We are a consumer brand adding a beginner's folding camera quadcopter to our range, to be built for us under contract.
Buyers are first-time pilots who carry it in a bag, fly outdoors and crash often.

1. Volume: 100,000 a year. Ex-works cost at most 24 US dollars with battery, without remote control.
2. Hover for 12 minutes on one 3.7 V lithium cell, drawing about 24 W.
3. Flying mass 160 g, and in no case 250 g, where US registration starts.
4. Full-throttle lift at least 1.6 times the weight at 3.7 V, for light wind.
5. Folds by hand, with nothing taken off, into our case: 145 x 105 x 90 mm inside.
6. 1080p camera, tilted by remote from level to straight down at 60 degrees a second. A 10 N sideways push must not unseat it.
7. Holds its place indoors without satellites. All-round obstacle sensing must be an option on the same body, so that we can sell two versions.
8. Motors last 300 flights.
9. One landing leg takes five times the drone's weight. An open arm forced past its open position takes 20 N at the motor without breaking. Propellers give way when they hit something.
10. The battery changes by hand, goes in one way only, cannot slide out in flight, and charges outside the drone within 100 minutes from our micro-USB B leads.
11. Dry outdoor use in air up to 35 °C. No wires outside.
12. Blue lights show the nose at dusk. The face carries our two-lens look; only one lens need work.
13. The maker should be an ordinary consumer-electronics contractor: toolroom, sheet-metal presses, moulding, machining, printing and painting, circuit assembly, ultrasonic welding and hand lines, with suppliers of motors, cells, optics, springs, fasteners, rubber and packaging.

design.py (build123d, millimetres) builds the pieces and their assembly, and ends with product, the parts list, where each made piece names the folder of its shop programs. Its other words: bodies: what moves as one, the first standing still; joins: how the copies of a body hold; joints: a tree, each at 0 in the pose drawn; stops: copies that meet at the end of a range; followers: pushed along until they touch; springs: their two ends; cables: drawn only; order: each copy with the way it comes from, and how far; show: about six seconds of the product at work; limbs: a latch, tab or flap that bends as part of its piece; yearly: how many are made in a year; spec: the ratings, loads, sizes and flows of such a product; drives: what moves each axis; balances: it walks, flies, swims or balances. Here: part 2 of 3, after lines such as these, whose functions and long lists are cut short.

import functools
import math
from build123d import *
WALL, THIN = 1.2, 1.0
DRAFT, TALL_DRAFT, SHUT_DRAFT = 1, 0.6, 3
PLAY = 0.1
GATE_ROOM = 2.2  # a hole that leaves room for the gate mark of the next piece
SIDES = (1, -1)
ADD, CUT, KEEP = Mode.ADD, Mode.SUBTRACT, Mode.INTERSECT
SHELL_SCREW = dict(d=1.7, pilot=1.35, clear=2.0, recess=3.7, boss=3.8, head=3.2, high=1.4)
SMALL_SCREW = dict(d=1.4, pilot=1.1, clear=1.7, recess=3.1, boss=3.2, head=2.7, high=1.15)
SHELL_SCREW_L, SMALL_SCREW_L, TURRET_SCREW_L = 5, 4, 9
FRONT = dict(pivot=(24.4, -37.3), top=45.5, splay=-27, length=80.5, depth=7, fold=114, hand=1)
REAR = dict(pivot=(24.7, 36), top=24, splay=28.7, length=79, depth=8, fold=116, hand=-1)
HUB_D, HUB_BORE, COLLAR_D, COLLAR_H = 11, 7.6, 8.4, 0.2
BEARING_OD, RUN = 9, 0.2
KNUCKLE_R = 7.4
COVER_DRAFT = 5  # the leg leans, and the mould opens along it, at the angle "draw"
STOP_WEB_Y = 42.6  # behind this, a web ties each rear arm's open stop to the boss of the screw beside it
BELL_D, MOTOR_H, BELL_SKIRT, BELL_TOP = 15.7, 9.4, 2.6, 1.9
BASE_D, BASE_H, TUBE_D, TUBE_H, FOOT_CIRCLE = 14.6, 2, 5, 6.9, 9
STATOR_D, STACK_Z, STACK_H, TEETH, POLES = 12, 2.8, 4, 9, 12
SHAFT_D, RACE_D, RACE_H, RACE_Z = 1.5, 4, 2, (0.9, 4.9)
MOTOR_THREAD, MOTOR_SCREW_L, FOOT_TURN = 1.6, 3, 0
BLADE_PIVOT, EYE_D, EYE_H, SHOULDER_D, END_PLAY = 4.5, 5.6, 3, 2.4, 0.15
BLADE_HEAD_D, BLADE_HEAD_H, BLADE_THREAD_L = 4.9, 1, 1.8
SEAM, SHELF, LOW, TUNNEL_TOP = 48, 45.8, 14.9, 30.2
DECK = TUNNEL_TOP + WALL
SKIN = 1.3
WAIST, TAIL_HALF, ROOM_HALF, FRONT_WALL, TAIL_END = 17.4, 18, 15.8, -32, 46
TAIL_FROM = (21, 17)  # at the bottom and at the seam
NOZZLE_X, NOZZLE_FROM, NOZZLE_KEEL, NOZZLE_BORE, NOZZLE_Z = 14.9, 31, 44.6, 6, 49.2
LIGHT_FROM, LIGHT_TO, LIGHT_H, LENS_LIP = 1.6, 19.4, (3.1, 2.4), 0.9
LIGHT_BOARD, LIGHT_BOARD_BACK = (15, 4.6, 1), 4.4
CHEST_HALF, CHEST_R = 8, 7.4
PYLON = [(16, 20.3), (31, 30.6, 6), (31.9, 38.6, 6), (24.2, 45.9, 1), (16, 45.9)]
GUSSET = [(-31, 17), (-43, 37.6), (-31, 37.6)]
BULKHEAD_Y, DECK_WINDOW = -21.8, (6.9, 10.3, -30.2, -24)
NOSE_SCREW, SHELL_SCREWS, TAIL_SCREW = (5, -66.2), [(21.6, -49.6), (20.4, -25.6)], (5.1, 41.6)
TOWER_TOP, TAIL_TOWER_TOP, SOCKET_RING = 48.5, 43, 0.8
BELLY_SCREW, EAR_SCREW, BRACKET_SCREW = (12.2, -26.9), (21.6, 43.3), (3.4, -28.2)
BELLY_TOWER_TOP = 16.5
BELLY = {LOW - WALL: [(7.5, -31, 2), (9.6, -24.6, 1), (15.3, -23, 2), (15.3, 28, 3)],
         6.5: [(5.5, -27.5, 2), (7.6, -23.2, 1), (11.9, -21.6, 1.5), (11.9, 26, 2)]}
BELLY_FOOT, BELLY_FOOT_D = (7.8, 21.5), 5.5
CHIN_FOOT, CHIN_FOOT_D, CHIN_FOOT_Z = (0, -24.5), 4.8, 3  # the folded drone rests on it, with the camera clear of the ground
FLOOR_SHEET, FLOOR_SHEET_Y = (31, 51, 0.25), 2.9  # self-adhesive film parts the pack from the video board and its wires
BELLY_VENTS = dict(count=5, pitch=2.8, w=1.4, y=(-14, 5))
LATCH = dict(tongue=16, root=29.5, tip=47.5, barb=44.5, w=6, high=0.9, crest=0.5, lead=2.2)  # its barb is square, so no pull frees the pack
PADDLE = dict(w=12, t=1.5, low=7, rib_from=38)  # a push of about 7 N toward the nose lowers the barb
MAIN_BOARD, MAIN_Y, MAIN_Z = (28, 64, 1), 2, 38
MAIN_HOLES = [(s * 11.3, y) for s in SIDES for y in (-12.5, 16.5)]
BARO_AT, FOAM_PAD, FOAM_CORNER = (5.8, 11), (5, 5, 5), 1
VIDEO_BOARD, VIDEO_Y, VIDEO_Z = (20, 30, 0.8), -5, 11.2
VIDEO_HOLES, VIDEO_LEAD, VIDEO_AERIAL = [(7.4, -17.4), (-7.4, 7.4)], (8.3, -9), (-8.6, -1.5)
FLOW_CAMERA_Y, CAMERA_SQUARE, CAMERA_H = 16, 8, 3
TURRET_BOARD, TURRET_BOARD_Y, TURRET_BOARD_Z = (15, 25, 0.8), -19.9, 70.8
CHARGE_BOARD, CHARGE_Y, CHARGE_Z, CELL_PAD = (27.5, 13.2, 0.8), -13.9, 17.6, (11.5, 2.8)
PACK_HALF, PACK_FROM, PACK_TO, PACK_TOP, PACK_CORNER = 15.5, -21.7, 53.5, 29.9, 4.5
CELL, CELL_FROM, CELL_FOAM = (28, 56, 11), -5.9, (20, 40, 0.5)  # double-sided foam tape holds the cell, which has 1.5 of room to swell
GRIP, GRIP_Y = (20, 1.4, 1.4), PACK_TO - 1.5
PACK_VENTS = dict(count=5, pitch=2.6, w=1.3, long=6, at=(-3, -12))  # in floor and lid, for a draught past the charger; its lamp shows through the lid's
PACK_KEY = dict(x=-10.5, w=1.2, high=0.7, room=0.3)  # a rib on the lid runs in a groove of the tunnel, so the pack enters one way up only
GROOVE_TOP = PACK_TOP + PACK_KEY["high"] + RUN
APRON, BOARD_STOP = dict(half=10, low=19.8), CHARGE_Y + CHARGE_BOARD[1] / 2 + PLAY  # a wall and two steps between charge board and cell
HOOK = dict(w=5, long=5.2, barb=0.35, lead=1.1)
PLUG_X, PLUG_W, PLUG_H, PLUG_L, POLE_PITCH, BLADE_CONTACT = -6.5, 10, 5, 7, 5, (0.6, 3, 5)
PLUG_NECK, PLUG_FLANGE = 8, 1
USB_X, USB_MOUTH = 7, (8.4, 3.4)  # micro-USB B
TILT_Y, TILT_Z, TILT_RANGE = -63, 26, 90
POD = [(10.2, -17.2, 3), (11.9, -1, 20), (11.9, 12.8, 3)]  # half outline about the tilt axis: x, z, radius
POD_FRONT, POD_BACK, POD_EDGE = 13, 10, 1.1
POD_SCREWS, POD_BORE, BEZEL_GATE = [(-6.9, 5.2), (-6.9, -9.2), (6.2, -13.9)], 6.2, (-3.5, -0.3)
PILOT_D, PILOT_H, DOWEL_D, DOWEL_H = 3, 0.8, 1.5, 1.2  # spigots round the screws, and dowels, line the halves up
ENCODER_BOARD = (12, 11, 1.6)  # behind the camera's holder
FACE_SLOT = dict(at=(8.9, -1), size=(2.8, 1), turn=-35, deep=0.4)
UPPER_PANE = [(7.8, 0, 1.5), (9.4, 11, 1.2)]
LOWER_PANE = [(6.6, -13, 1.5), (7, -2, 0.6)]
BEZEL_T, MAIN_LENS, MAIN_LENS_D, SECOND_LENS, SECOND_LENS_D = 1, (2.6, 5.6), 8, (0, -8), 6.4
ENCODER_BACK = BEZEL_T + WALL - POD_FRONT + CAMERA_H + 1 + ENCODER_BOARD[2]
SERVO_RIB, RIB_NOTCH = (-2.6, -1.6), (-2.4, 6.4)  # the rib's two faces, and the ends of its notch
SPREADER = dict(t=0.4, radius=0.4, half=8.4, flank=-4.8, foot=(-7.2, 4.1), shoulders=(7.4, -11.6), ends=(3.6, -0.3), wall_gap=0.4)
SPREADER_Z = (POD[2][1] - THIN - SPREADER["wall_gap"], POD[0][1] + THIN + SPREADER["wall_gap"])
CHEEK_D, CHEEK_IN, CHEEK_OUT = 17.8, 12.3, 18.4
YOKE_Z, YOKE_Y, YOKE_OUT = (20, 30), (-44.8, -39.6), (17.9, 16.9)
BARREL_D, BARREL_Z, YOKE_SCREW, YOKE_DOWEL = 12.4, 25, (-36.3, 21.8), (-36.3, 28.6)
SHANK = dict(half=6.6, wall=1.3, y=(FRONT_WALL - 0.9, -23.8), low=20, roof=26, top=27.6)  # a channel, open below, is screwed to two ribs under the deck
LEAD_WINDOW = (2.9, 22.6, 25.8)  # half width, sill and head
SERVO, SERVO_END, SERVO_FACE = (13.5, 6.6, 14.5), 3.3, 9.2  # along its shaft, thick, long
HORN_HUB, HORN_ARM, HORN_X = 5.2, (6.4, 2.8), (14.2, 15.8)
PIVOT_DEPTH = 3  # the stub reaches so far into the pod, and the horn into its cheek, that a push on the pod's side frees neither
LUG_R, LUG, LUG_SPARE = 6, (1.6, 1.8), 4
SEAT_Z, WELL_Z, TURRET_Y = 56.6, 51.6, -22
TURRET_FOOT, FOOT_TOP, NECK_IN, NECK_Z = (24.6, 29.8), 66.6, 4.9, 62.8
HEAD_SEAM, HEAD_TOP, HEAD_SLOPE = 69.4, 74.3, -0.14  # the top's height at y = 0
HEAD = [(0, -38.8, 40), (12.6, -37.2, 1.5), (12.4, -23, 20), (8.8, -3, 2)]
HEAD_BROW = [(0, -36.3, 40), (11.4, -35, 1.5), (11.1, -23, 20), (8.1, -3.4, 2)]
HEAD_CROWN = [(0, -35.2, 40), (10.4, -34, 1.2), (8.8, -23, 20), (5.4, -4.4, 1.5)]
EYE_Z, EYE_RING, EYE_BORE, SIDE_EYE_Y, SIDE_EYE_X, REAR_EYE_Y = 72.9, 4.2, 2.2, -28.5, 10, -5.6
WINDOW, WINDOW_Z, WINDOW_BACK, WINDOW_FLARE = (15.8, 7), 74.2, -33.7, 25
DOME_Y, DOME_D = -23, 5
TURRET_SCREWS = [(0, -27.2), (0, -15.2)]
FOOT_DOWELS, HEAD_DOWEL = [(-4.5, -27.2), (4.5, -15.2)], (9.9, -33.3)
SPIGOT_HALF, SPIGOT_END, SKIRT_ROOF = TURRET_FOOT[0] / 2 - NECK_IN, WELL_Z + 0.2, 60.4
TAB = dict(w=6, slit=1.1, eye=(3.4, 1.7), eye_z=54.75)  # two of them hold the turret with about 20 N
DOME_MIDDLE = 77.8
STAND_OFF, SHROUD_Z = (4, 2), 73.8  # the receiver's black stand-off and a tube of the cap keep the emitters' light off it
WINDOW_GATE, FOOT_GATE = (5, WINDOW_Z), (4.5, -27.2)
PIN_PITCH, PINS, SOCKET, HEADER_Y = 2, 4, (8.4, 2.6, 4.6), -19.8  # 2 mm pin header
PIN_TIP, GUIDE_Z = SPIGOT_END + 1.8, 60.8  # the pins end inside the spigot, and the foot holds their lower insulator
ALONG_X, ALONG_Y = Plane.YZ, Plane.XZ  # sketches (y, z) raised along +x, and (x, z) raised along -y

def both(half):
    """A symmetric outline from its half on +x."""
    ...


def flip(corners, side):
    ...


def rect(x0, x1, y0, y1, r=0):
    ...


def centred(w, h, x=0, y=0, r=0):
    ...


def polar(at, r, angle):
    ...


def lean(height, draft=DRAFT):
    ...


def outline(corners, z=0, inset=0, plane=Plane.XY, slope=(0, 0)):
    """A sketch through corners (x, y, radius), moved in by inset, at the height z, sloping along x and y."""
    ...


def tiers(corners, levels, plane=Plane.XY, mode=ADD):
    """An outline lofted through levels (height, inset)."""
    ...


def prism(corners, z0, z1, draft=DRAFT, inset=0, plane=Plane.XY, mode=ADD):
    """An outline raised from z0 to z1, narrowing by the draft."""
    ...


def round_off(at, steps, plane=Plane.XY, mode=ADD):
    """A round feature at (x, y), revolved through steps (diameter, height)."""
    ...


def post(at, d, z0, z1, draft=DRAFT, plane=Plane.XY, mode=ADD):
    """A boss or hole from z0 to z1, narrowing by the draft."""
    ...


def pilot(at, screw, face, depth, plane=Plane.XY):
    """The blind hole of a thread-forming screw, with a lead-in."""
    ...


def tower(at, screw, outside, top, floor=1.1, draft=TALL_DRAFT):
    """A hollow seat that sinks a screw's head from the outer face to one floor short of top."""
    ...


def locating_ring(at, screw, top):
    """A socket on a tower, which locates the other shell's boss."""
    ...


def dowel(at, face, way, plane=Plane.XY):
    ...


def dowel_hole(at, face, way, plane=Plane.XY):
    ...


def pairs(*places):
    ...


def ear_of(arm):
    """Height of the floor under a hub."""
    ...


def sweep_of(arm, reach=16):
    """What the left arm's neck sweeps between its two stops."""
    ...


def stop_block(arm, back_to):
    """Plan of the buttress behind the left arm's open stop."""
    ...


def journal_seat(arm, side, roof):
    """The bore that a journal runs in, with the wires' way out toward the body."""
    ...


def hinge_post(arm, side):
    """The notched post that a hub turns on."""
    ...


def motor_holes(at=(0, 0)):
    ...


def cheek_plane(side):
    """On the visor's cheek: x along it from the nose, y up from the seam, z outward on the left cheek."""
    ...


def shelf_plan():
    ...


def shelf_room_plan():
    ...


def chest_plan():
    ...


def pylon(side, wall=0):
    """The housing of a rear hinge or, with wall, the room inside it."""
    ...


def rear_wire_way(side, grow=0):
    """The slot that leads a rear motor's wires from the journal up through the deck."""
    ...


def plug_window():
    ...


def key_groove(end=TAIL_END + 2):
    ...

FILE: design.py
def make_lower_shell():
    screw, ear = SHELL_SCREW, ear_of(FRONT)
    tail = lambda half, start, end, r: both([(half, start), (half, end, r)])
    taper = lean(SEAM - LOW, TALL_DRAFT)
    with BuildPart() as shell:
        prism(both([(WAIST, FRONT_WALL, 1.5), (WAIST, TAIL_FROM[0] + 3)]), SEAM, LOW, TALL_DRAFT)
        loft([outline(tail(TAIL_HALF, TAIL_FROM[0], TAIL_END, 1), LOW), outline(tail(TAIL_HALF - taper, TAIL_FROM[1], TAIL_END - taper, 7.5), SEAM)], ruled=True)
        tiers(shelf_plan(), [(SHELF, 0.9), (SEAM - 0.9, 0.02), (SEAM, 0)])
        prism(chest_plan(), ear - WALL, SHELF + 0.3, -DRAFT)
        for s in SIDES:
            add(pylon(s))
            prism(flip(stop_block(FRONT, (21, -44.9)), s), ear - WALL, SHELF + 0.3, -DRAFT)
            prism(flip(stop_block(REAR, (24, 45.3)), s), LOW, REAR["top"] - 0.5)
            with BuildPart():
                prism(flip(rect(WAIST - 1.55, WAIST - 0.15, -46, FRONT_WALL + 2), s), ear - 0.5, LOW, TALL_DRAFT)
                prism(GUSSET, -20, 20, 0, plane=ALONG_X, mode=KEEP)
        # rooms open above: shelf, chest and electronics bay
        prism(shelf_room_plan(), SEAM, SHELF + WALL, inset=SKIN, mode=CUT)
        prism(chest_plan(), ear, SEAM, -DRAFT, inset=WALL, mode=CUT)
        with BuildPart(mode=CUT):
            prism(both([(ROOM_HALF, FRONT_WALL + 1.5, 1), (ROOM_HALF, TAIL_END - 1.9, 5.5)]), DECK, SEAM, -TALL_DRAFT)
            prism(rect(PACK_KEY["x"] - 2, PACK_KEY["x"] + 3.2, BULKHEAD_Y, TAIL_END), DECK, GROOVE_TOP + WALL, mode=CUT)  # ridge over the key's groove
        prism(rect(-ROOM_HALF - PLAY, ROOM_HALF + PLAY, FRONT_WALL - 2, FRONT_WALL + 3), ear, SEAM, -DRAFT, mode=CUT)
        # rooms open below: battery tunnel, and the lobby with the camera's notch ahead of the bulkhead
        prism(rect(-ROOM_HALF, ROOM_HALF, BULKHEAD_Y, TAIL_END + 2), TUNNEL_TOP, LOW, -TALL_DRAFT, mode=CUT)
        prism(key_groove(), GROOVE_TOP, TUNNEL_TOP, -SHUT_DRAFT, mode=CUT)
        with BuildPart(mode=CUT):
            prism(rect(-ROOM_HALF + 0.1, ROOM_HALF - 0.1, FRONT_WALL + 1.6, BULKHEAD_Y - WALL - 0.3, 0.5), TUNNEL_TOP, LOW, -TALL_DRAFT)
            for x, _ in pairs(BRACKET_SCREW):  # seat of the camera's shank
                prism(rect(x - WALL / 2, x + WALL / 2, FRONT_WALL, BULKHEAD_Y), SHANK["top"], DECK, -DRAFT, mode=CUT)
        prism(rect(-SHANK["half"] - PLAY, SHANK["half"] + PLAY, FRONT_WALL - 1, FRONT_WALL + 2), SHANK["top"], LOW, -DRAFT, mode=CUT)
        prism(plug_window(), CHARGE_Z + CHARGE_BOARD[2] + PLUG_H, LOW, -TALL_DRAFT, mode=CUT)
        for s in SIDES:
            prism(flip(rect(*DECK_WINDOW, 1), s), TUNNEL_TOP - 1, DECK + 1, 0, mode=CUT)
            # front knuckle: the ends of its wall are the arm's stops
            x, y = FRONT["pivot"]
            with BuildPart(mode=CUT):
                prism(flip(sweep_of(FRONT), s), ear, SEAM + 1, -DRAFT)
                prism(flip(rect(0, 50, y + CHEST_HALF + 0.3, 0), s), SHELF, SEAM + 1, 0, mode=CUT)
            add(hinge_post(FRONT, s))
            # rear knuckle
            x, y = REAR["pivot"]
            face = REAR["top"] + COLLAR_H + PLAY
            with BuildPart(mode=CUT):
                add(pylon(s, WALL))
                prism(flip(rect(0, WAIST, 0, 50), s), LOW - 1, 40, -TALL_DRAFT, mode=CUT)
                post((s * x, y), BEARING_OD, face, 40, -DRAFT, mode=CUT)
                post((s * EAR_SCREW[0], EAR_SCREW[1]), screw["boss"], LOW - 1, 40, -TALL_DRAFT, mode=CUT)
                prism(flip(rect(EAR_SCREW[0] - 0.6, EAR_SCREW[0] + 1.2, y + 2.5, EAR_SCREW[1]), s), LOW - 1, 40, -TALL_DRAFT, mode=CUT)
                prism(flip(rect(ROOM_HALF, EAR_SCREW[0] + 1, EAR_SCREW[1], 50), s), LOW - 1, 40, -TALL_DRAFT, mode=CUT)
                prism(flip(rect(EAR_SCREW[0], x + KNUCKLE_R, STOP_WEB_Y, 50), s), LOW - 1, 40, -TALL_DRAFT, mode=CUT)
            post((s * x, y), HUB_D + 0.4, face, LOW - 1, -TALL_DRAFT, mode=CUT)
            prism(flip(sweep_of(REAR), s), face, LOW - 1, -TALL_DRAFT, inset=0.1, mode=CUT)
            journal_seat(REAR, s, 29.1)
            add(rear_wire_way(s), mode=CUT)
            pilot((s * EAR_SCREW[0], EAR_SCREW[1]), screw, LOW, 4.6)
            prism(flip(rect(NOZZLE_X - 4.9, 25, NOZZLE_FROM - 0.2, 50), s), NOZZLE_KEEL - PLAY, SEAM + 1, -DRAFT, mode=CUT)
            # slots of the light boards
            cheek, middle = cheek_plane(s), (LIGHT_FROM + LIGHT_TO) / 2
            floor = Plane(cheek.origin, x_dir=cheek.x_dir)
            for end in SIDES:
                u, v = middle + end * LIGHT_BOARD[0] / 2, s * (LIGHT_BOARD_BACK + LIGHT_BOARD[2] / 2)
                prism(rect(u - end, u + 1.1 * end, v - 1.55, v + 1.55), SHELF + 0.5 - SEAM, 1.2, 0, plane=floor)
            prism(centred(LIGHT_BOARD[0] + 0.2, LIGHT_BOARD[2] + 0.1, middle, v), SHELF + WALL - SEAM, 3, 0, plane=floor, mode=CUT)
        for at in pairs(NOSE_SCREW, *SHELL_SCREWS):
            tower(at, screw, SHELF, TOWER_TOP)
            add(locating_ring(at, screw, TOWER_TOP))
        for at in pairs(TAIL_SCREW):
            tower(at, screw, TUNNEL_TOP, TAIL_TOWER_TOP)
        for at in pairs(BELLY_SCREW):
            post(at, screw["boss"], BELLY_TOWER_TOP, TUNNEL_TOP + 0.3, -TALL_DRAFT)
            pilot(at, screw, BELLY_TOWER_TOP, 4.6)
        for at in pairs(BRACKET_SCREW):
            post(at, screw["boss"], SHANK["top"], DECK + 1.4, 0)
            pilot(at, screw, SHANK["top"], 4)
        for at in MAIN_HOLES:
            post(at, SMALL_SCREW["boss"] + 0.2, MAIN_Z, DECK - 0.3, -DRAFT)
            pilot(at, SMALL_SCREW, MAIN_Z, -3.8)
    return shell.part


def belly_plan():
    return both([(WAIST - 0.35, FRONT_WALL + 0.35, 1.2), (WAIST - 0.35, TAIL_FROM[0]), *PYLON[1:4]])


@functools.cache
def belly(wall=0):
    """The bulge under the tunnel or, with wall, the room inside it."""
    (top, upper), (bottom, lower) = BELLY.items()
    with BuildPart() as bulge:
        loft([outline(both(lower), bottom + wall, 0.7 * wall), outline(both(upper), top, 1.15 * wall), outline(both(upper), LOW + 0.1 if wall else top + 0.3, 1.1 * wall)], ruled=True)
    return bulge.part


def make_belly_cover():
    screw, plate, floor = SHELL_SCREW, LOW - WALL, min(BELLY)
    vents = BELLY_VENTS
    with BuildPart() as cover:
        tiers(belly_plan(), [(plate, 0.5), (plate + 0.5, 0), (LOW, 0)])
        add(belly())
        add(belly(WALL), mode=CUT)
        for s in SIDES:
            add(hinge_post(REAR, s))
            post((s * EAR_SCREW[0], EAR_SCREW[1]), screw["clear"] + 0.1, plate, LOW, mode=CUT)
            round_off((s * 20.4, 26), [(4, plate + 0.3), (3.6, plate - 1.3), (2.6, plate - 1.8)])
            at = (s * BELLY_FOOT[0], BELLY_FOOT[1])
            round_off(at, [(BELLY_FOOT_D, floor + 0.5), (BELLY_FOOT_D - 0.6, 0.6), (BELLY_FOOT_D - 1.8, 0)])
            post(at, BELLY_FOOT_D - 2 * WALL, floor + WALL + 0.1, WALL, 2, mode=CUT)
            post((s * TAIL_SCREW[0], TAIL_SCREW[1]), 4.6, plate - 1, LOW + 1, mode=CUT)
        round_off(CHIN_FOOT, [(CHIN_FOOT_D, floor + 0.5), (CHIN_FOOT_D - 0.3, CHIN_FOOT_Z + 0.6), (CHIN_FOOT_D - 1.5, CHIN_FOOT_Z)])
        post(CHIN_FOOT, CHIN_FOOT_D - 2 * WALL, floor + WALL + 0.1, CHIN_FOOT_Z + WALL, 2, mode=CUT)
        prism(centred(*FLOOR_SHEET[:2], y=FLOOR_SHEET_Y, r=FOAM_CORNER), LOW - FLOOR_SHEET[2], LOW + 1, -SHUT_DRAFT, inset=-RUN, mode=CUT)
        for at in pairs(BELLY_SCREW):
            tower(at, screw, plate, BELLY_TOWER_TOP)
            add(locating_ring(at, screw, BELLY_TOWER_TOP))
        # tongue that shuts the camera's notch
        prism(rect(-SHANK["half"] - PLAY, SHANK["half"] + PLAY, FRONT_WALL + 0.45, FRONT_WALL + 1.65), LOW - 0.3, SHANK["low"] - 0.15)
        # battery latch: a springy tongue with a barb on top and a ribbed paddle under its tip
        for s in SIDES:
            prism(flip(rect(LATCH["tongue"] / 2, LATCH["tongue"] / 2 + WALL, LATCH["root"], TAIL_END + 1, 0.5), s), plate - 1, LOW + 1, 0, mode=CUT)
        crest, top, tip = LATCH["barb"] + LATCH["crest"], LOW + LATCH["high"], LATCH["tip"]
        prism(both([(LATCH["tongue"] / 2, TAIL_END - 1), (LATCH["tongue"] / 2, tip, 0.5)]), LOW, plate, 0)
        prism([(LATCH["barb"], LOW), (LATCH["barb"] + lean(LATCH["high"]), top), (crest, top), (crest + LATCH["lead"], LOW)], -LATCH["w"] / 2, LATCH["w"] / 2, 0, plane=ALONG_X)
        prism(rect(-PADDLE["w"] / 2, PADDLE["w"] / 2, tip - PADDLE["t"], tip, 0.5), plate, PADDLE["low"])
        with BuildPart():
            prism(rect(-WALL / 2, WALL / 2, PADDLE["rib_from"], tip - 0.5), plate, PADDLE["low"], TALL_DRAFT)
            prism([(PADDLE["rib_from"], plate), (tip, plate), (tip, PADDLE["low"] + 1)], -WALL, WALL, 0, plane=ALONG_X, mode=KEEP)
        with BuildSketch(Plane.XY.offset(floor + WALL + 0.1)):
            with Locations((0, sum(vents["y"]) / 2)), GridLocations(vents["pitch"], 1, vents["count"], 1):
                SlotOverall(vents["y"][1] - vents["y"][0], vents["w"], rotation=90)
        extrude(amount=-WALL - 0.2, taper=SHUT_DRAFT, mode=CUT)
        for at in VIDEO_HOLES:
            post(at, SMALL_SCREW["boss"], VIDEO_Z, floor + 0.5, -DRAFT)
            pilot(at, SMALL_SCREW, VIDEO_Z, -3.7)
        # pocket and eye of the downward camera
        pocket = centred(CAMERA_SQUARE + RUN, CAMERA_SQUARE + RUN, y=FLOW_CAMERA_Y)
        prism(pocket, floor + 0.5, floor + WALL + 2, 0, inset=-THIN)
        prism(pocket, floor + WALL, floor + WALL + 3, 0, mode=CUT)
        round_off((0, FLOW_CAMERA_Y), [(6.4, floor), (5.2, floor + 0.6), (5.2, floor + WALL)], mode=CUT)
    return cover.part


# ================================================================ camera, about the tilt axis
@functools.cache
def pod(way, wall=0):
    """The front (1) or rear (-1) half of the pod or, with wall, the room inside it."""
    with BuildPart() as half:
        if way > 0:
            end = POD_FRONT - (BEZEL_T + WALL) * wall / THIN
            tiers(both(POD), [(-bool(wall), wall), (end - POD_EDGE, wall + lean(POD_FRONT)), (end, wall + POD_EDGE * (0.3 if wall else 0.8) + lean(POD_FRONT))], ALONG_Y)
        else:
            tail = [(0.92 * x, 0.72 * z, r) for x, z, r in POD]
            loft([outline(both(POD), bool(wall), wall, ALONG_Y), outline(both(POD), 0.4 * wall - 4.2, wall + lean(4.2), ALONG_Y), outline(both(tail), wall - POD_BACK, 0.75 * wall, ALONG_Y)], ruled=True)
    return half.part


def pod_bores():
    post((0, 0), POD_BORE, -15, -9, 0, ALONG_X, CUT)
    post((0, 0), POD_BORE, 9, 15, 0, ALONG_X, CUT)


def servo_box(grow=0):
    return rect(SERVO_FACE - SERVO[0] - grow, SERVO_FACE + grow, SERVO_END - SERVO[2] - grow, SERVO_END + grow)


def pod_web(at, half):
    """From a boss to the nearest wall."""
    return rect(-15, at[0], at[1] - half, at[1] + half) if at[0] < 0 else rect(at[0] - half, at[0] + half, -20, at[1])


def make_pod_front():
    inside = POD_FRONT - BEZEL_T - WALL
    with BuildPart() as front:
        add(pod(1))
        with BuildPart(mode=CUT):
            add(pod(1, THIN))
            for at in POD_SCREWS:
                post(at, SMALL_SCREW["boss"], 0, POD_FRONT, -TALL_DRAFT, ALONG_Y, CUT)
                prism(pod_web(at, WALL / 2), 0, POD_FRONT, -TALL_DRAFT, plane=ALONG_Y, mode=CUT)
            with BuildPart(mode=CUT):  # rib that keeps the servo in its cradle, notched for the heat spreader
                prism(rect(-12, 12, *SERVO_RIB), SERVO[1] / 2, POD_FRONT, -TALL_DRAFT, plane=ALONG_Y)
                prism(rect(*RIB_NOTCH, SERVO_RIB[0] - 1, SERVO_RIB[1] + 1), SPREADER["wall_gap"] - ENCODER_BACK, 0, -SHUT_DRAFT, plane=ALONG_Y, mode=CUT)
            for s in SIDES:  # guides of the camera module
                prism(centred(THIN, 4, MAIN_LENS[0] + s * (CAMERA_SQUARE + RUN + THIN) / 2, MAIN_LENS[1]), inside - 2.5, POD_FRONT, 0, plane=ALONG_Y, mode=CUT)
        for at in POD_SCREWS:
            post(at, PILOT_D, 0, -PILOT_H, plane=ALONG_Y)
            pilot(at, SMALL_SCREW, -PILOT_H, 3.6, ALONG_Y)
        for s in SIDES:  # a slanting slot on each side of the face, between the panes
            slot = Plane((s * FACE_SLOT["at"][0], 0, FACE_SLOT["at"][1]), x_dir=(s * math.cos(math.radians(FACE_SLOT["turn"])), 0, math.sin(math.radians(FACE_SLOT["turn"]))), z_dir=(0, -1, 0))
            prism(centred(*FACE_SLOT["size"], r=0.3), POD_FRONT - FACE_SLOT["deep"], POD_FRONT + 0.1, -COVER_DRAFT, plane=slot, mode=CUT)
        for pane in (UPPER_PANE, LOWER_PANE):
            prism(both(pane), POD_FRONT - BEZEL_T, POD_FRONT + 1, 0, inset=-PLAY, plane=ALONG_Y, mode=CUT)
        prism(centred(10.2, 4, y=-1), POD_FRONT - BEZEL_T, POD_FRONT + 1, 0, plane=ALONG_Y, mode=CUT)
        post(MAIN_LENS, MAIN_LENS_D - 0.8, inside - 1, POD_FRONT, 0, ALONG_Y, CUT)
        post(SECOND_LENS, SECOND_LENS_D - 1.4, inside - 1, POD_FRONT, 0, ALONG_Y, CUT)
        post(BEZEL_GATE, GATE_ROOM, inside - 1, POD_FRONT, 0, ALONG_Y, CUT)
        pod_bores()
        for s in SIDES:  # lugs that limit the tilt
            prism(flip(rect(POD[1][0] - 0.6, POD[1][0] + LUG[1], LUG_R - LUG[0] / 2, LUG_R + LUG[0] / 2), s), 0, LUG[0], 0, plane=ALONG_Y)
    return front.part


def make_pod_rear():
    with BuildPart() as rear:
        add(pod(-1))
        with BuildPart(mode=CUT):
            add(pod(-1, THIN))
            for x in (SERVO_FACE - SERVO[0] + 4, SERVO_FACE - 3):  # cradle of the servo
                prism(rect(x - 0.5, x + 0.5, -20, SERVO_END + 1.4), -0.3, -POD_BACK, -TALL_DRAFT, plane=ALONG_Y, mode=CUT)
            prism(rect(-15, 15, -7.6, -6.4), -0.3, -POD_BACK, -TALL_DRAFT, plane=ALONG_Y, mode=CUT)
            for at in POD_SCREWS:
                post(at, SMALL_SCREW["recess"] + 2 * THIN - 0.2, 0, -POD_BACK, -TALL_DRAFT, ALONG_Y, CUT)
                prism(pod_web(at, 1.9), 0, -POD_BACK, -TALL_DRAFT, plane=ALONG_Y, mode=CUT)
        prism(rect(-15, 15, -15, 15), 0, 2, 0, plane=ALONG_Y, mode=CUT)
        prism(servo_box(PLAY), -SERVO[1] / 2, 0, -TALL_DRAFT, plane=ALONG_Y, mode=CUT)
        # The first spigot sets the place and the second, in a slot, the angle; the third has room
        close, roomy = PILOT_D + PLAY / 2, PILOT_D + 4 * PLAY
        post(POD_SCREWS[0], close, -PILOT_H, 0, -DRAFT, ALONG_Y, CUT)
        prism(centred(close, roomy, *POD_SCREWS[1], PILOT_D / 2 - 2 * PLAY), -PILOT_H, 0, -DRAFT, plane=ALONG_Y, mode=CUT)
        post(POD_SCREWS[2], roomy, -PILOT_H, 0, -DRAFT, ALONG_Y, CUT)
        for at in POD_SCREWS:
            post(at, SMALL_SCREW["recess"], -PILOT_H - THIN, -POD_BACK - 1, -TALL_DRAFT, ALONG_Y, CUT)
            post(at, SMALL_SCREW["clear"], 0, -2, 0, ALONG_Y, CUT)
        pod_bores()
    return rear.part


def spreader_edges():
    """Corners (x, z, radius) of the heat spreader's edges on -x and +x, from the top down, past the screw bosses and the rib."""
    r, half, flank, foot, (upper, lower) = (SPREADER[size] for size in ("radius", "half", "flank", "foot", "shoulders"))
    over, under = SERVO_RIB[1] + RUN, SERVO_RIB[0] - RUN
    waist = lambda edge, x: [(edge, over, r), (x, over, r), (x, under, r), (edge, under, r)]
    return ([(-half, upper, r), (flank, upper, r), *waist(flank, RIB_NOTCH[0] + RUN), (flank, lower, r), (foot[0], lower, r)],
            [*waist(half, RIB_NOTCH[1] - RUN), (half, lower, r), (foot[1], lower, r)])


def make_heat_spreader():
    t, r, half, (top, low), (top_end, low_end) = SPREADER["t"], SPREADER["radius"], SPREADER["half"], SPREADER_Z, SPREADER["ends"]
    near, far = spreader_edges()
    with BuildPart() as spreader:
        prism([(top_end, top), (ENCODER_BACK, top, r + t), (ENCODER_BACK, low, r + t), (low_end, low),
               (low_end, low + t), (ENCODER_BACK + t, low + t, r), (ENCODER_BACK + t, top - t, r), (top_end, top - t)], -half - 1, half + 1, 0, plane=ALONG_X)
        prism([(-half, top + 1), *near, (near[-1][0], low - 1), (far[-1][0], low - 1), *far[::-1], (half, top + 1)], -POD_BACK, POD_FRONT, 0, plane=ALONG_Y, mode=KEEP)
    return spreader.part


def make_lens_bezel():
    back, face = POD_FRONT - BEZEL_T, POD_FRONT
    with BuildPart() as bezel:
        for pane in (UPPER_PANE, LOWER_PANE):
            prism(both(pane), back, face + 0.35, 0, plane=ALONG_Y)
            tiers(both(pane), [(face, 0.9), (face + 0.35, 0.6)], ALONG_Y, CUT)
        prism(centred(10, 2.6, y=-1), back, face, 0, plane=ALONG_Y)
        post(MAIN_LENS, MAIN_LENS_D + RUN, back, face + 1, 0, ALONG_Y, CUT)
        post(SECOND_LENS, SECOND_LENS_D + RUN, back, face + 1, 0, ALONG_Y, CUT)
    return bezel.part


def yoke_arm():
    return [(TILT_Y, YOKE_Z[0]), (YOKE_Y[1], YOKE_Z[0], 1.5), (YOKE_Y[1], YOKE_Z[1], 1.5), (TILT_Y, YOKE_Z[1])]


@functools.cache
def bracket(wall=0):
    """The left half of the camera bracket, in place, or, with wall, the room inside it."""
    past = 0.5 * bool(wall)
    with BuildPart() as half:
        post((0, BARREL_Z), BARREL_D - 2 * wall, -YOKE_Y[1] + 3.1, -FRONT_WALL + 0.2 + wall, 0, ALONG_Y)
        prism(rect(YOKE_Y[1] - 3, FRONT_WALL - 0.2, 0, 50), -past, 8, inset=wall, plane=ALONG_X, mode=KEEP)
        round_off((TILT_Y, TILT_Z), [(CHEEK_D - 2 * wall, CHEEK_IN - past), (CHEEK_D - 0.2 - 2 * wall, CHEEK_OUT - 1.2 - 0.4 * wall), (CHEEK_D - 2.6 - wall, CHEEK_OUT - wall)], ALONG_X)
        slope = (YOKE_OUT[1] - YOKE_OUT[0]) / (YOKE_Y[1] - TILT_Y)
        outer = YOKE_OUT[0] - slope * TILT_Y
        loft([outline(yoke_arm(), CHEEK_IN - past, wall + 0.2, ALONG_X), outline(yoke_arm(), outer - 0.7 - 0.5 * wall, wall + 0.3, ALONG_X, (slope, 0)),
              outline(yoke_arm(), outer - wall, 0.9 + 0.6 * wall, ALONG_X, (slope, 0))], ruled=True)
        taper = lean(CHEEK_IN + 0.5, TALL_DRAFT)
        ahead = 0 if wall else 2 * taper  # the crossbar's front face is drawn toward the middle
        corner = 0 if wall else 1.5
        loft([outline(rect(*YOKE_Y, *YOKE_Z, corner), -past, wall, ALONG_X), outline(rect(YOKE_Y[0] - ahead, YOKE_Y[1], *YOKE_Z, corner), CHEEK_IN + 0.5, wall + taper, ALONG_X)], ruled=True)
    return half.part


def shank_side():
    """The wall of the shank: deep at the barrel, shallow behind the screws."""
    (start, end), low = SHANK["y"], SHANK["low"]
    return [(start, low), (FRONT_WALL + 2.2, low), (end, SHANK["roof"] - 1.5), (end, SHANK["top"]), (start, SHANK["top"])]

def bracket_half():
    with BuildPart() as half:
        add(bracket())
        with BuildPart(mode=CUT):
            add(bracket(WALL))
            for s in SIDES:  # the crossbar's front wall runs on as a rib
                prism(rect(YOKE_Y[0], YOKE_Y[0] + WALL, TILT_Z + s * 1.8, TILT_Z + s * 9), 0, CHEEK_OUT, -TALL_DRAFT, plane=ALONG_X, mode=CUT)
        # ways of the camera's leads, and the shank with the slot of its screw
        prism(rect(YOKE_Y[0] - 1, YOKE_Y[0] + 2, TILT_Z - 1.8, TILT_Z + 1.8), -0.5, CHEEK_IN + 1, TALL_DRAFT, plane=ALONG_X, mode=CUT)
        with BuildPart():
            prism(shank_side(), 0, SHANK["half"], TALL_DRAFT, plane=ALONG_X)
            prism(rect(SHANK["y"][0] + WALL, 0, 0, SHANK["roof"]), 0, SHANK["half"] - SHANK["wall"], TALL_DRAFT, plane=ALONG_X, mode=CUT)
            prism(centred(SHELL_SCREW["clear"], 5, BRACKET_SCREW[1], SHANK["roof"]), BRACKET_SCREW[0] + SHELL_SCREW["clear"] / 2, 0, -SHUT_DRAFT, plane=ALONG_X, mode=CUT)
        prism(rect(FRONT_WALL - 2, FRONT_WALL + 1, *LEAD_WINDOW[1:]), -0.5, LEAD_WINDOW[0], plane=ALONG_X, mode=CUT)
        with BuildPart():
            post(YOKE_SCREW, SMALL_SCREW["recess"] + 2 * THIN - 0.2, 0, 8, -TALL_DRAFT, ALONG_X)
            post(YOKE_DOWEL, DOWEL_D + 2 * THIN, 0, 8, -TALL_DRAFT, ALONG_X)
            add(bracket(WALL / 2), mode=KEEP)
        for angle in (90 - LUG_SPARE - 9, 90 + TILT_RANGE + LUG_SPARE + 25):  # tilt stops
            post(polar((TILT_Y, TILT_Z), LUG_R + 0.9, angle), 2.2, CHEEK_IN + 0.2, CHEEK_OUT - 0.7, -TALL_DRAFT, ALONG_X)
    return half.part


def make_left_camera_bracket():
    """Its cheek holds the servo's horn."""
    mouth = HORN_X[1] - PIVOT_DEPTH
    with BuildPart() as half:
        add(bracket_half())
        post((TILT_Y, TILT_Z), HORN_HUB + 2 * WALL, mouth, CHEEK_OUT - 0.7, -DRAFT, ALONG_X)
        prism(rect(TILT_Y, TILT_Y + HORN_ARM[0], TILT_Z - HORN_ARM[1] / 2 - THIN, TILT_Z + HORN_ARM[1] / 2 + THIN), mouth, CHEEK_OUT - 0.7, -DRAFT, plane=ALONG_X)
        round_off((TILT_Y, TILT_Z), [(HORN_HUB + 0.7, mouth), (HORN_HUB + PLAY, mouth + 0.3), (HORN_HUB + PLAY, HORN_X[1]), (HORN_HUB - 1.6, HORN_X[1]), (HORN_HUB - 1.7, CHEEK_OUT - WALL)], ALONG_X, CUT)
        prism(rect(TILT_Y, TILT_Y + HORN_ARM[0] + 0.2, TILT_Z - (HORN_ARM[1] + PLAY) / 2, TILT_Z + (HORN_ARM[1] + PLAY) / 2), mouth - 1, HORN_X[1], 0, plane=ALONG_X, mode=CUT)
        dowel_hole(YOKE_DOWEL, 0, 1, ALONG_X)
        post(YOKE_SCREW, PILOT_D + PLAY / 2, PILOT_H, 0, -DRAFT, ALONG_X, CUT)
        post(YOKE_SCREW, SMALL_SCREW["recess"], PILOT_H + THIN, 8, -TALL_DRAFT, ALONG_X, CUT)
        post(YOKE_SCREW, SMALL_SCREW["clear"], -1, 2, 0, ALONG_X, CUT)
    return half.part


def make_right_camera_bracket():
    """Its cheek has the slotted stub that the pod turns on."""
    tip, d = POD[1][0] - PIVOT_DEPTH, POD_BORE - RUN
    with BuildPart() as half:
        add(bracket_half())
        round_off((TILT_Y, TILT_Z), [(d - 0.6, tip), (d, tip + 0.3), (d, CHEEK_IN - 0.2), (d + 1.2, CHEEK_IN - 0.2), (d + 1.4, CHEEK_OUT - 0.7)], ALONG_X)
        post((TILT_Y, TILT_Z), d - 2 * THIN, tip, CHEEK_OUT - WALL, plane=ALONG_X, mode=CUT)
        prism(rect(TILT_Y, TILT_Y + 5, TILT_Z - 1.1, TILT_Z + 1.1), tip, CHEEK_OUT - WALL, plane=ALONG_X, mode=CUT)
        dowel(YOKE_DOWEL, 0, -1, ALONG_X)
        post(YOKE_SCREW, PILOT_D, 0, -PILOT_H, plane=ALONG_X)
        pilot(YOKE_SCREW, SMALL_SCREW, -PILOT_H, 3.6, ALONG_X)
        mirror(about=Plane.YZ, mode=Mode.REPLACE)
    return half.part


# ================================================================ turret, in place
def turret_spigot():
    """One corner is cut, so that the turret goes in one way only."""
    x, y = (size / 2 - NECK_IN for size in TURRET_FOOT)
    return [(-x, TURRET_Y - y, 1), (x, TURRET_Y - y, 1), (x, TURRET_Y + y - 3, 1), (x - 3, TURRET_Y + y, 1), (-x, TURRET_Y + y, 1)]


def tab_eye(side, mode):
    prism(centred(*TAB["eye"], TURRET_Y, TAB["eye_z"]), side * (SPIGOT_HALF - WALL - 0.2), side * (SPIGOT_HALF + 0.2), 0, plane=ALONG_X, mode=mode)


def header_room():
    return centred(PINS * PIN_PITCH + 2.4, PIN_PITCH + 1.4, y=HEADER_Y)


def make_turret_foot():
    plan, top = centred(*TURRET_FOOT, y=TURRET_Y, r=3), FOOT_TOP - THIN
    with BuildPart() as foot:
        loft([outline(plan, SEAT_Z), outline(plan, 58.6, 0.1), outline(centred(*TURRET_FOOT, y=TURRET_Y, r=NECK_IN + 1), NECK_Z, NECK_IN - 0.5),
              outline(centred(*TURRET_FOOT, y=TURRET_Y, r=NECK_IN + 1), FOOT_TOP, NECK_IN - 0.3)], ruled=True)
        tiers(plan, [(SEAT_Z, 1.1), (58.1, 1.2), (SKIRT_ROOF, 3.55)], mode=CUT)
        prism(turret_spigot(), SKIRT_ROOF + 0.6, SPIGOT_END, TALL_DRAFT, inset=PLAY / 2)
        with BuildPart(mode=CUT):
            prism(turret_spigot(), WELL_Z, top, TALL_DRAFT, inset=WALL)
            prism(centred(2 * SPIGOT_HALF, PIN_PITCH + 1.4 + 2 * THIN, y=HEADER_Y), GUIDE_Z, FOOT_TOP, -TALL_DRAFT, mode=CUT)
        for s in SIDES:  # two springy tabs, whose eyes catch the barbs of the well
            for end in SIDES:
                prism(centred(2, TAB["slit"], s * (SPIGOT_HALF - 0.6), TURRET_Y + end * (TAB["w"] + TAB["slit"]) / 2), SKIRT_ROOF, WELL_Z, -TALL_DRAFT, mode=CUT)
            tab_eye(s, CUT)
        # a trough with a funnel in its floor guides the header
        prism(header_room(), GUIDE_Z + WALL, FOOT_TOP + 1, -TALL_DRAFT, mode=CUT)
        tiers(centred(PINS * PIN_PITCH + PLAY, PIN_PITCH + PLAY, y=HEADER_Y), [(GUIDE_Z, 0), (GUIDE_Z + WALL - 0.3, -0.02), (GUIDE_Z + WALL, -0.4)], mode=CUT)
        for at in FOOT_DOWELS:
            dowel(at, FOOT_TOP, 1)
        for at in TURRET_SCREWS:
            post(at, SHELL_SCREW["clear"], top - 1, FOOT_TOP + 1, 0, mode=CUT)
    return foot.part


def make_turret_base():
    with BuildPart() as base:
        tiers(both(HEAD), [(FOOT_TOP, 2), (HEAD_SEAM - 0.7, 0.02), (HEAD_SEAM, 0)])
        tiers(both(HEAD), [(FOOT_TOP + WALL, 2.4), (HEAD_SEAM - 0.3, 1.15), (HEAD_SEAM, 1.1)], mode=CUT)
        prism(header_room(), FOOT_TOP - 1, HEAD_SEAM, 0, mode=CUT)
        for at in FOOT_DOWELS:
            dowel_hole(at, FOOT_TOP, 1)
        for at in pairs(HEAD_DOWEL):
            post(at, DOWEL_D + WALL, HEAD_SEAM, FOOT_TOP + WALL - 0.1, -DRAFT)
            dowel(at, HEAD_SEAM, 1)
        post(FOOT_GATE, GATE_ROOM, FOOT_TOP - 1, HEAD_SEAM, 0, mode=CUT)
        for at in TURRET_SCREWS:
            post(at, SHELL_SCREW["boss"] + 0.2, TURRET_BOARD_Z, FOOT_TOP + 0.5, -DRAFT)
            post(at, SHELL_SCREW["clear"], FOOT_TOP, TURRET_BOARD_Z, 0.5, mode=CUT)
    return base.part


@functools.cache
def turret_head(wall=0):
    with BuildPart() as head:
        loft([outline(both(HEAD), HEAD_SEAM - 0.1 * bool(wall), wall), outline(both(HEAD_BROW), HEAD_TOP - 1.3 - 0.6 * wall, wall, slope=(0, HEAD_SLOPE)),
              outline(both(HEAD_CROWN), HEAD_TOP - wall, 0.5 * wall, slope=(0, HEAD_SLOPE))], ruled=True)
    return head.part


# The eyes in the cap's sides and tail: the plane, the place along it, the floor of the recess, and which way is out
EYES = [(ALONG_X, SIDE_EYE_Y, s * SIDE_EYE_X, s) for s in SIDES] + [(ALONG_Y, 0, -REAR_EYE_Y, -1)]


def eye_recess(at):
    return [(at - 3.1, EYE_Z - 2.3, 1), (at + 3.1, EYE_Z - 2.3, 1), (at + 2.4, EYE_Z + 7, 2), (at - 2.4, EYE_Z + 7, 2)]


def window_recess(deep, mode):
    """Its sides flare."""
    wide, high = (size + 2 * PLAY for size in WINDOW)
    loft([outline(centred(wide + 2 * lean(d, WINDOW_FLARE), high + 2 * lean(d), y=WINDOW_Z, r=0.5), d - WINDOW_BACK, plane=ALONG_Y) for d in (0, deep)], ruled=True, mode=mode)


def receiver_bore(grow, mode):
    post((0, DOME_Y), DOME_D + PLAY / 2 + grow, DOME_MIDDLE + 0.5, HEAD_SEAM, -TALL_DRAFT, mode=mode)


def make_turret_cap():
    with BuildPart() as cap:
        add(turret_head())
        with BuildPart(mode=CUT):
            add(turret_head(THIN))
            post((0, DOME_Y), DOME_D + 2 * THIN + RUN, SHROUD_Z, 85, -TALL_DRAFT, mode=CUT)
            prism(rect(-15, 15, REAR_EYE_Y - THIN, 0), HEAD_SEAM - 1, 85, -TALL_DRAFT, mode=CUT)
            prism(rect(-15, 15, -45, WINDOW_BACK + THIN), HEAD_SEAM - 1, 85, -TALL_DRAFT, mode=CUT)
            for s in SIDES:
                prism(flip(rect(SIDE_EYE_X - THIN, 15, -40, SIDE_EYE_Y + 4.1), s), HEAD_SEAM - 1, 85, -TALL_DRAFT, mode=CUT)
            for at in TURRET_SCREWS:
                post(at, SHELL_SCREW["boss"], TURRET_BOARD_Z + TURRET_BOARD[2], 85, -TALL_DRAFT, mode=CUT)
        for at in TURRET_SCREWS:
            pilot(at, SHELL_SCREW, TURRET_BOARD_Z + TURRET_BOARD[2], 3.5)
        for at in pairs(HEAD_DOWEL):
            dowel_hole(at, HEAD_SEAM, 1)
        receiver_bore(0, CUT)
        window_recess(7, CUT)
        post((0, EYE_Z), EYE_BORE, -WINDOW_BACK + 1, -WINDOW_BACK - 1.5, 0, ALONG_Y, CUT)
        post(WINDOW_GATE, GATE_ROOM, -WINDOW_BACK + 1, -WINDOW_BACK - 1.5, 0, ALONG_Y, CUT)
        for plane, at, floor, out in EYES:
            with BuildPart(mode=CUT):
                prism(eye_recess(at), floor, floor + 4 * out, -TALL_DRAFT, plane=plane)
                post((at, EYE_Z), EYE_RING, floor, floor + 1.2 * out, 2, plane, CUT)
            post((at, EYE_Z), EYE_BORE, floor + 4 * out, floor - 1.5 * out, 0, plane, CUT)
    return cap.part


def make_turret_window():
    with BuildPart() as window:
        prism(centred(*WINDOW, y=WINDOW_Z, r=0.4), -WINDOW_BACK, -WINDOW_BACK + THIN, 0, plane=ALONG_Y)
        post((0, EYE_Z), EYE_RING, -WINDOW_BACK + THIN, -WINDOW_BACK + 3.6, plane=ALONG_Y)
        post((0, EYE_Z), EYE_BORE, -WINDOW_BACK + THIN, -WINDOW_BACK + 4, -DRAFT, ALONG_Y, CUT)
    return window.part


# ================================================================ battery case, in place
def pack_plan():
    return both([(PACK_HALF, PACK_FROM, 1.5), (PACK_HALF, PACK_TO, PACK_CORNER)])


HOOKS = [(USB_X, PACK_FROM, -1), (0, PACK_TO, 1)]  # x, the end wall that it catches in, and which way that faces
HOOK_Z = PACK_TOP - THIN - HOOK["long"]


def pack_mouths(way):
    """The openings of the front (-1) or rear (1) wall, for connectors and the lid's barbs."""
    top = CHARGE_Z + CHARGE_BOARD[2]
    catches = [rect(x - HOOK["w"] / 2 - PLAY, x + HOOK["w"] / 2 + PLAY, HOOK_Z - HOOK["lead"] - RUN, HOOK_Z + 1.5 * PLAY) for x, _, faces in HOOKS if faces == way]
    return catches + [centred(PLUG_W + 4 * RUN, PLUG_H + 4 * RUN, PLUG_X, top + PLUG_H / 2), centred(*USB_MOUTH, USB_X, top + 1.3, 0.8)] * (way < 0)


def over_barb(x, end, way):
    """Cuts the notch in the lid's edge through which the mould reaches a barb."""
    def section(rise):
        wide, back = lean(rise, SHUT_DRAFT), lean(rise)
        return outline(rect(x - HOOK["w"] / 2 - wide, x + HOOK["w"] / 2 + wide, end - way * (THIN + PLAY + back), end + way * (1 + wide)), HOOK_Z + rise)
    loft([section(0), section(PACK_TOP + 1 - HOOK_Z)], ruled=True, mode=CUT)


def pack_vents(inside, way):
    with BuildSketch(Plane.XY.offset(inside)) as slots:
        with Locations(PACK_VENTS["at"]), GridLocations(PACK_VENTS["pitch"], 1, PACK_VENTS["count"], 1):
            SlotOverall(PACK_VENTS["long"], PACK_VENTS["w"], rotation=90)
    extrude(slots.sketch, THIN, (0, 0, way), taper=SHUT_DRAFT, mode=CUT)


def make_battery_tray():
    rim, floor = PACK_TOP - THIN, LOW + THIN
    with BuildPart() as tray:
        tiers(pack_plan(), [(LOW, 0.6), (LOW + 0.5, lean(rim - LOW - 0.5, TALL_DRAFT)), (rim, 0)])
        prism(pack_plan(), rim, floor, TALL_DRAFT, inset=THIN, mode=CUT)
        for s in SIDES:  # ledges of the charge board, and steps that take the push of its plugs and keep the cell off it
            prism(flip(rect(CHARGE_BOARD[0] / 2 - 1, PACK_HALF - 0.8, PACK_FROM + 0.8, BOARD_STOP), s), floor - 0.3, CHARGE_Z, 0)
            prism(flip(rect(CHARGE_BOARD[0] / 2 - 1, PACK_HALF - 0.8, BOARD_STOP, BOARD_STOP + THIN), s), floor - 0.3, CHARGE_Z + CHARGE_BOARD[2], 0)
        prism(rect(-LATCH["w"] / 2 - 0.4, LATCH["w"] / 2 + 0.4, LATCH["barb"] - PLAY, LATCH["barb"] + 3.1), LOW - 1, floor + 0.1, 0, mode=CUT)
        prism(centred(*GRIP[:2], y=GRIP_Y, r=0.5), LOW + 0.1, LOW - GRIP[2], 0)
        pack_vents(floor, -1)
        for _, end, way in HOOKS:
            for mouth in pack_mouths(way):
                prism(mouth, -end - way, 1.3 * way - end, 0, plane=ALONG_Y, mode=CUT)
    return tray.part


def make_battery_lid():
    rim = PACK_TOP - THIN
    with BuildPart() as lid:
        tiers(pack_plan(), [(rim, 0), (PACK_TOP - 0.4, 0), (PACK_TOP, 0.4)])
        for s in SIDES:  # locating tongues
            prism(flip(rect(PACK_HALF - 2 * THIN - PLAY, PACK_HALF - THIN - PLAY, PACK_FROM + 2, BOARD_STOP), s), rim + 0.2, rim - 1.5, 0)
        prism(centred(2 * APRON["half"], THIN, y=BOARD_STOP + THIN / 2 + PLAY), APRON["low"], rim + 0.2, -TALL_DRAFT)
        prism(rect(PACK_KEY["x"] - PACK_KEY["w"] / 2, PACK_KEY["x"] + PACK_KEY["w"] / 2, PACK_FROM + 1.5, TAIL_END, 0.4), PACK_TOP, PACK_TOP + PACK_KEY["high"], SHUT_DRAFT)
        for x, end, way in HOOKS:
            over_barb(x, end, way)
            with BuildPart():  # snap hook, its side view measured outward from the wall's inner face
                back, tip = -PLAY - WALL, HOOK_Z - HOOK["lead"]
                side = [(back - 0.2, rim + 0.2), (-PLAY - lean(rim + 0.2 - HOOK_Z), rim + 0.2), (-PLAY, HOOK_Z), (HOOK["barb"], HOOK_Z), (HOOK["barb"], HOOK_Z - 0.2), (-RUN, tip), (back, tip)]
                prism([(end + way * (u - THIN), z) for u, z in side], -PACK_HALF, PACK_HALF, 0, plane=ALONG_X)
                prism(centred(HOOK["w"], 10, x, end), tip, PACK_TOP, -TALL_DRAFT, inset=lean(HOOK["lead"], TALL_DRAFT), mode=KEEP)
        with BuildSketch(Plane.XY.offset(PACK_TOP)):  # thumb grip
            with Locations((0, GRIP_Y - 0.8)):
                RectangleRounded(*GRIP[:2], 0.5)
        extrude(amount=GRIP[2])
        pack_vents(rim, 1)
    return lid.part


# ================================================================ boards, about their own middle
def bare_board(size, holes=(), d=SMALL_SCREW["clear"], corner=1.5):
    with BuildPart() as board:
        with BuildSketch():
            RectangleRounded(size[0], size[1], corner)
            if holes:
                with Locations(*holes):
                    Circle(d / 2, mode=CUT)
        extrude(amount=size[2])
    return board.part


def on_board(places, y0):
    return [(x, y - y0) for x, y in places]


def make_main_board():
    return bare_board(MAIN_BOARD, on_board(MAIN_HOLES, MAIN_Y))


def make_video_board():
    return bare_board(VIDEO_BOARD, on_board(VIDEO_HOLES, VIDEO_Y))


def make_turret_board():
    return bare_board(TURRET_BOARD, on_board(TURRET_SCREWS, TURRET_BOARD_Y), SHELL_SCREW["clear"])


def make_charge_board():
    return bare_board(CHARGE_BOARD, corner=0.5)


def make_light_board():
    return bare_board(LIGHT_BOARD, corner=0.5)


def die_cut(size):
    with BuildPart() as pad:
        with BuildSketch():
            RectangleRounded(*size[:2], FOAM_CORNER)
        extrude(amount=size[2])
    return pad.part


def make_barometer_pad():
    return die_cut(FOAM_PAD)


def make_cell_pad():
    return die_cut(CELL_FOAM)


def make_tunnel_floor():
    return die_cut(FLOOR_SHEET)


# ================================================================ bought parts
def cross_recess(top, span, depth):
    for turn in (0, 90):
        arm = Plane((0, 0, top), x_dir=(*polar((0, 0), 1, turn), 0))
        loft([outline(centred(span, 0.2 * span), 0.01, plane=arm), outline(centred(0.35 * span, 0.16 * span), -depth, plane=arm)], ruled=True, mode=CUT)


def tapping_screw(size, length):
    d, head, high = size["d"], size["head"], size["high"]
    with BuildPart() as screw:
        round_off((0, 0), [(0.3, -length), (d, 0.8 * d - length), (d, 0), (head, 0), (head, 0.55 * high), (0.7 * head, high)])
        cross_recess(high, 0.6 * head, 0.65 * high)
    return screw.part


def make_shell_screw():
    return tapping_screw(SHELL_SCREW, SHELL_SCREW_L)


def make_turret_screw():
    return tapping_screw(SHELL_SCREW, TURRET_SCREW_L)


def make_small_screw():
    return tapping_screw(SMALL_SCREW, SMALL_SCREW_L)


def make_motor_screw():
    with BuildPart() as screw:
        round_off((0, 0), [(1.2, -MOTOR_SCREW_L), (MOTOR_THREAD, 0.2 - MOTOR_SCREW_L), (MOTOR_THREAD, 0), (3.2, 0), (3.2, 0.6), (2, 1.3)])
        cross_recess(1.3, 1.7, 0.9)
    return screw.part


def make_blade_screw():
    """A pivot: its shoulder is tightened on the bell, at z = 0, and its head leaves the blade free to fold."""
    neck = EYE_H + END_PLAY
    with BuildPart() as screw:
        round_off((0, 0), [(1.2, -BLADE_THREAD_L), (MOTOR_THREAD, 0.2 - BLADE_THREAD_L), (MOTOR_THREAD, 0), (SHOULDER_D, 0), (SHOULDER_D, neck),
                           (BLADE_HEAD_D, neck), (BLADE_HEAD_D, neck + 0.7 * BLADE_HEAD_H), (BLADE_HEAD_D - 0.7, neck + BLADE_HEAD_H)])
        cross_recess(neck + BLADE_HEAD_H, 3.4, 1.2)
    return screw.part


def make_motor_base():
    with BuildPart() as base:
        with BuildSketch():
            Circle(BASE_D / 2)
            with PolarLocations(BASE_D / 2 - 0.6, 3, FOOT_TURN + 60):
                Circle(2.7, mode=CUT)  # air and lead ways
            with Locations(*motor_holes()):
                Circle(MOTOR_THREAD / 2, mode=CUT)
        extrude(amount=BASE_H)
        post((0, 0), TUBE_D, 0, TUBE_H, 0)
        lower, upper = RACE_Z[0] + RACE_H, RACE_Z[1]
        round_off((0, 0), [(RACE_D, 0), (RACE_D, lower), (3.2, lower), (3.2, upper), (RACE_D, upper), (RACE_D, TUBE_H)], mode=CUT)
    return base.part


def make_motor_stator():
    with BuildPart() as stator:
        with BuildSketch(Plane.XY.offset(STACK_Z)):
            Circle(STATOR_D / 2)
            Circle(STATOR_D / 2 - 0.5, mode=CUT)
            with PolarLocations(STATOR_D / 2, TEETH, 180 / TEETH):
                Rectangle(2, 0.8, mode=CUT)
            Circle(TUBE_D / 2 + 0.6)
        extrude(amount=STACK_H)
        with BuildSketch(Plane.XY.offset(STACK_Z - 0.5)):
            with PolarLocations(4.3, TEETH):
                Rectangle(2.5, 1.9)  # the wound teeth
        extrude(amount=STACK_H + 0.9)
        Hole(TUBE_D / 2)
    return stator.part


def make_motor_bearing():
    with BuildPart() as bearing:
        post((0, 0), RACE_D, 0, RACE_H, 0)
        Hole(SHAFT_D / 2 + 0.01)
    return bearing.part


def make_motor_bell():
    top = MOTOR_H - BELL_TOP
    with BuildPart() as bell:
        round_off((0, 0), [(BELL_D, BELL_SKIRT), (BELL_D, top - 0.15), (BELL_D - 0.3, top), (BELL_D, top + 0.15), (BELL_D, MOTOR_H - 0.5), (BELL_D - 1, MOTOR_H)])
        post((0, 0), BELL_D - 1, BELL_SKIRT, top, 0, mode=CUT)
        with BuildSketch(Plane.XY.offset(top)):  # windows between six spokes
            Circle(BELL_D / 2 - 1.2)
            Circle(2, mode=CUT)
            with PolarLocations(0, 3):
                Rectangle(BELL_D, 1.1, mode=CUT)
            with GridLocations(2 * BLADE_PIVOT, 1, 2, 1):
                Circle(1.7, mode=CUT)
        extrude(amount=BELL_TOP, mode=CUT)
        with GridLocations(2 * BLADE_PIVOT, 1, 2, 1):
            Hole(MOTOR_THREAD / 2, 2 * MOTOR_H)
        round_off((0, 0), [(SHAFT_D, 0.2), (SHAFT_D, 0.5), (2.8, 0.5), (2.8, 0.8), (SHAFT_D, 0.8), (SHAFT_D, TUBE_H + PLAY), (2.4, TUBE_H + PLAY), (2.4, top + 0.1)])  # shaft and clip
    return bell.part


def make_motor_magnets():
    with BuildPart() as ring:
        with BuildSketch(Plane.XY.offset(STACK_Z - 0.1)):
            Circle(BELL_D / 2 - 0.5)
            Circle(STATOR_D / 2 + 0.2, mode=CUT)
            with PolarLocations(STATOR_D / 2 + 0.2, POLES):
                Rectangle(1.8, 0.5, mode=CUT)
        extrude(amount=STACK_H + 0.2)
    return ring.part


def make_servo_case():
    with BuildPart() as case:
        prism(servo_box(), -SERVO[1] / 2, SERVO[1] / 2, 0, plane=ALONG_Y)
        post((0, 0), HORN_HUB, SERVO_FACE, SERVO_FACE + 1.2, 0, ALONG_X)
        post((0, 0), 3, SERVO_FACE - 2, SERVO_FACE + 2, 0, ALONG_X, CUT)
    return case.part


def make_servo_horn():
    with BuildPart() as horn:
        round_off((0, 0), [(2.9, SERVO_FACE - 1.95), (2.9, SERVO_FACE + 1.3), (HORN_HUB, SERVO_FACE + 1.3), (HORN_HUB, HORN_X[1])], ALONG_X)
        prism(rect(0, HORN_ARM[0], -HORN_ARM[1] / 2, HORN_ARM[1] / 2, 0.6), HORN_X[0] + 0.2, HORN_X[1], 0, plane=ALONG_X)
    return horn.part


def make_camera_module():
    """It looks along +z; the holder's shoulder is at z = 0."""
    with BuildPart() as module:
        prism(centred(CAMERA_SQUARE, CAMERA_SQUARE), -CAMERA_H - 1, 0, 0)
        prism(centred(*ENCODER_BOARD[:2], r=1), -CAMERA_H - 1, -CAMERA_H - 1 - ENCODER_BOARD[2], 0)
        post((0, 0), MAIN_LENS_D - 1, 0, WALL, 0)
    return module.part


def lens_ring(d, deep):
    with BuildPart() as ring:
        post((0, 0), d, 0, deep, 0)
        round_off((0, 0), [(0.5 * d, 0.3), (d - 1.4, deep - 0.3), (d - 1.2, deep)], mode=CUT)
        round_off((0, 0), [(0.42 * d, 0.2), (0.42 * d, 0.55), (0.3 * d, 0.8), (0.1 * d, 0.9)])
    return ring.part


def make_camera_lens():
    return lens_ring(MAIN_LENS_D, 1.4)


def make_second_lens():
    # No sensor lies behind it: the second camera is the one in the belly
    with BuildPart() as lens:
        add(lens_ring(SECOND_LENS_D, 1.1))
        post((0, 0), SECOND_LENS_D - 1.6, 0, -1.5, 0)
    return lens.part


def make_flow_camera():
    with BuildPart() as module:
        prism(centred(CAMERA_SQUARE, CAMERA_SQUARE), -CAMERA_H, 0, 0)
        post((0, 0), 5, 0, 0.9, 0)
        round_off((0, 0), [(1.5, 0.4), (3.6, 0.9)], mode=CUT)
    return module.part


def make_cell():
    with BuildPart() as cell:
        with Locations((0, 0, CELL[2] / 2)):
            Box(*CELL)
        fillet(cell.edges().filter_by(Axis.Y), 1.5)
    return cell.part


def pole_blades(y0, y1, mode):
    for s in SIDES:
        prism(centred(*BLADE_CONTACT[:2], s * POLE_PITCH / 2, PLUG_H / 2), -y0, -y1, 0, plane=ALONG_Y, mode=mode)


def make_pack_socket():
    """Its mouth is at y = 0; it stands on the charge board."""
    with BuildPart() as socket:
        prism(rect(-PLUG_W / 2, PLUG_W / 2, 0, PLUG_L), 0, PLUG_H, 0)
        pole_blades(0, BLADE_CONTACT[2] + 0.5, CUT)
    return socket.part


def make_battery_plug():
    """Its neck sits in the bulkhead, whose rear face is at y = 0; a flange on each side takes the pack's push and pull."""
    with BuildPart() as plug:
        prism(rect(-PLUG_NECK / 2, PLUG_NECK / 2, -WALL - 0.3, 0), 0, PLUG_H, 0)
        for y in (-WALL - 0.3 - PLUG_FLANGE, 0):
            prism(rect(-PLUG_W / 2, PLUG_W / 2, y, y + PLUG_FLANGE), 0, PLUG_H, 0)
        pole_blades(-WALL - 3.2, PLUG_FLANGE + BLADE_CONTACT[2], ADD)
    return plug.part


def header_pins(z0, z1, mode):
    for k in range(PINS):
        prism(centred(0.5, 0.5, (k - (PINS - 1) / 2) * PIN_PITCH), z0, z1, 0, mode=mode)


def make_turret_plug():
    """A stacking header, soldered through the turret board. Its lower insulators end just above the socket."""
    with BuildPart() as plug:
        low = WELL_Z + SOCKET[2] + RUN
        for z0, z1 in ((TURRET_BOARD_Z - PIN_PITCH, TURRET_BOARD_Z), (low, low + 3 * PIN_PITCH)):
            prism(centred(PINS * PIN_PITCH, PIN_PITCH), z0, z1, 0)
        header_pins(PIN_TIP, TURRET_BOARD_Z, ADD)
    return plug.part


def make_turret_socket():
    with BuildPart() as socket:
        prism(centred(*SOCKET[:2]), 0, SOCKET[2], 0)
        header_pins(0.8, SOCKET[2], CUT)
    return socket.part
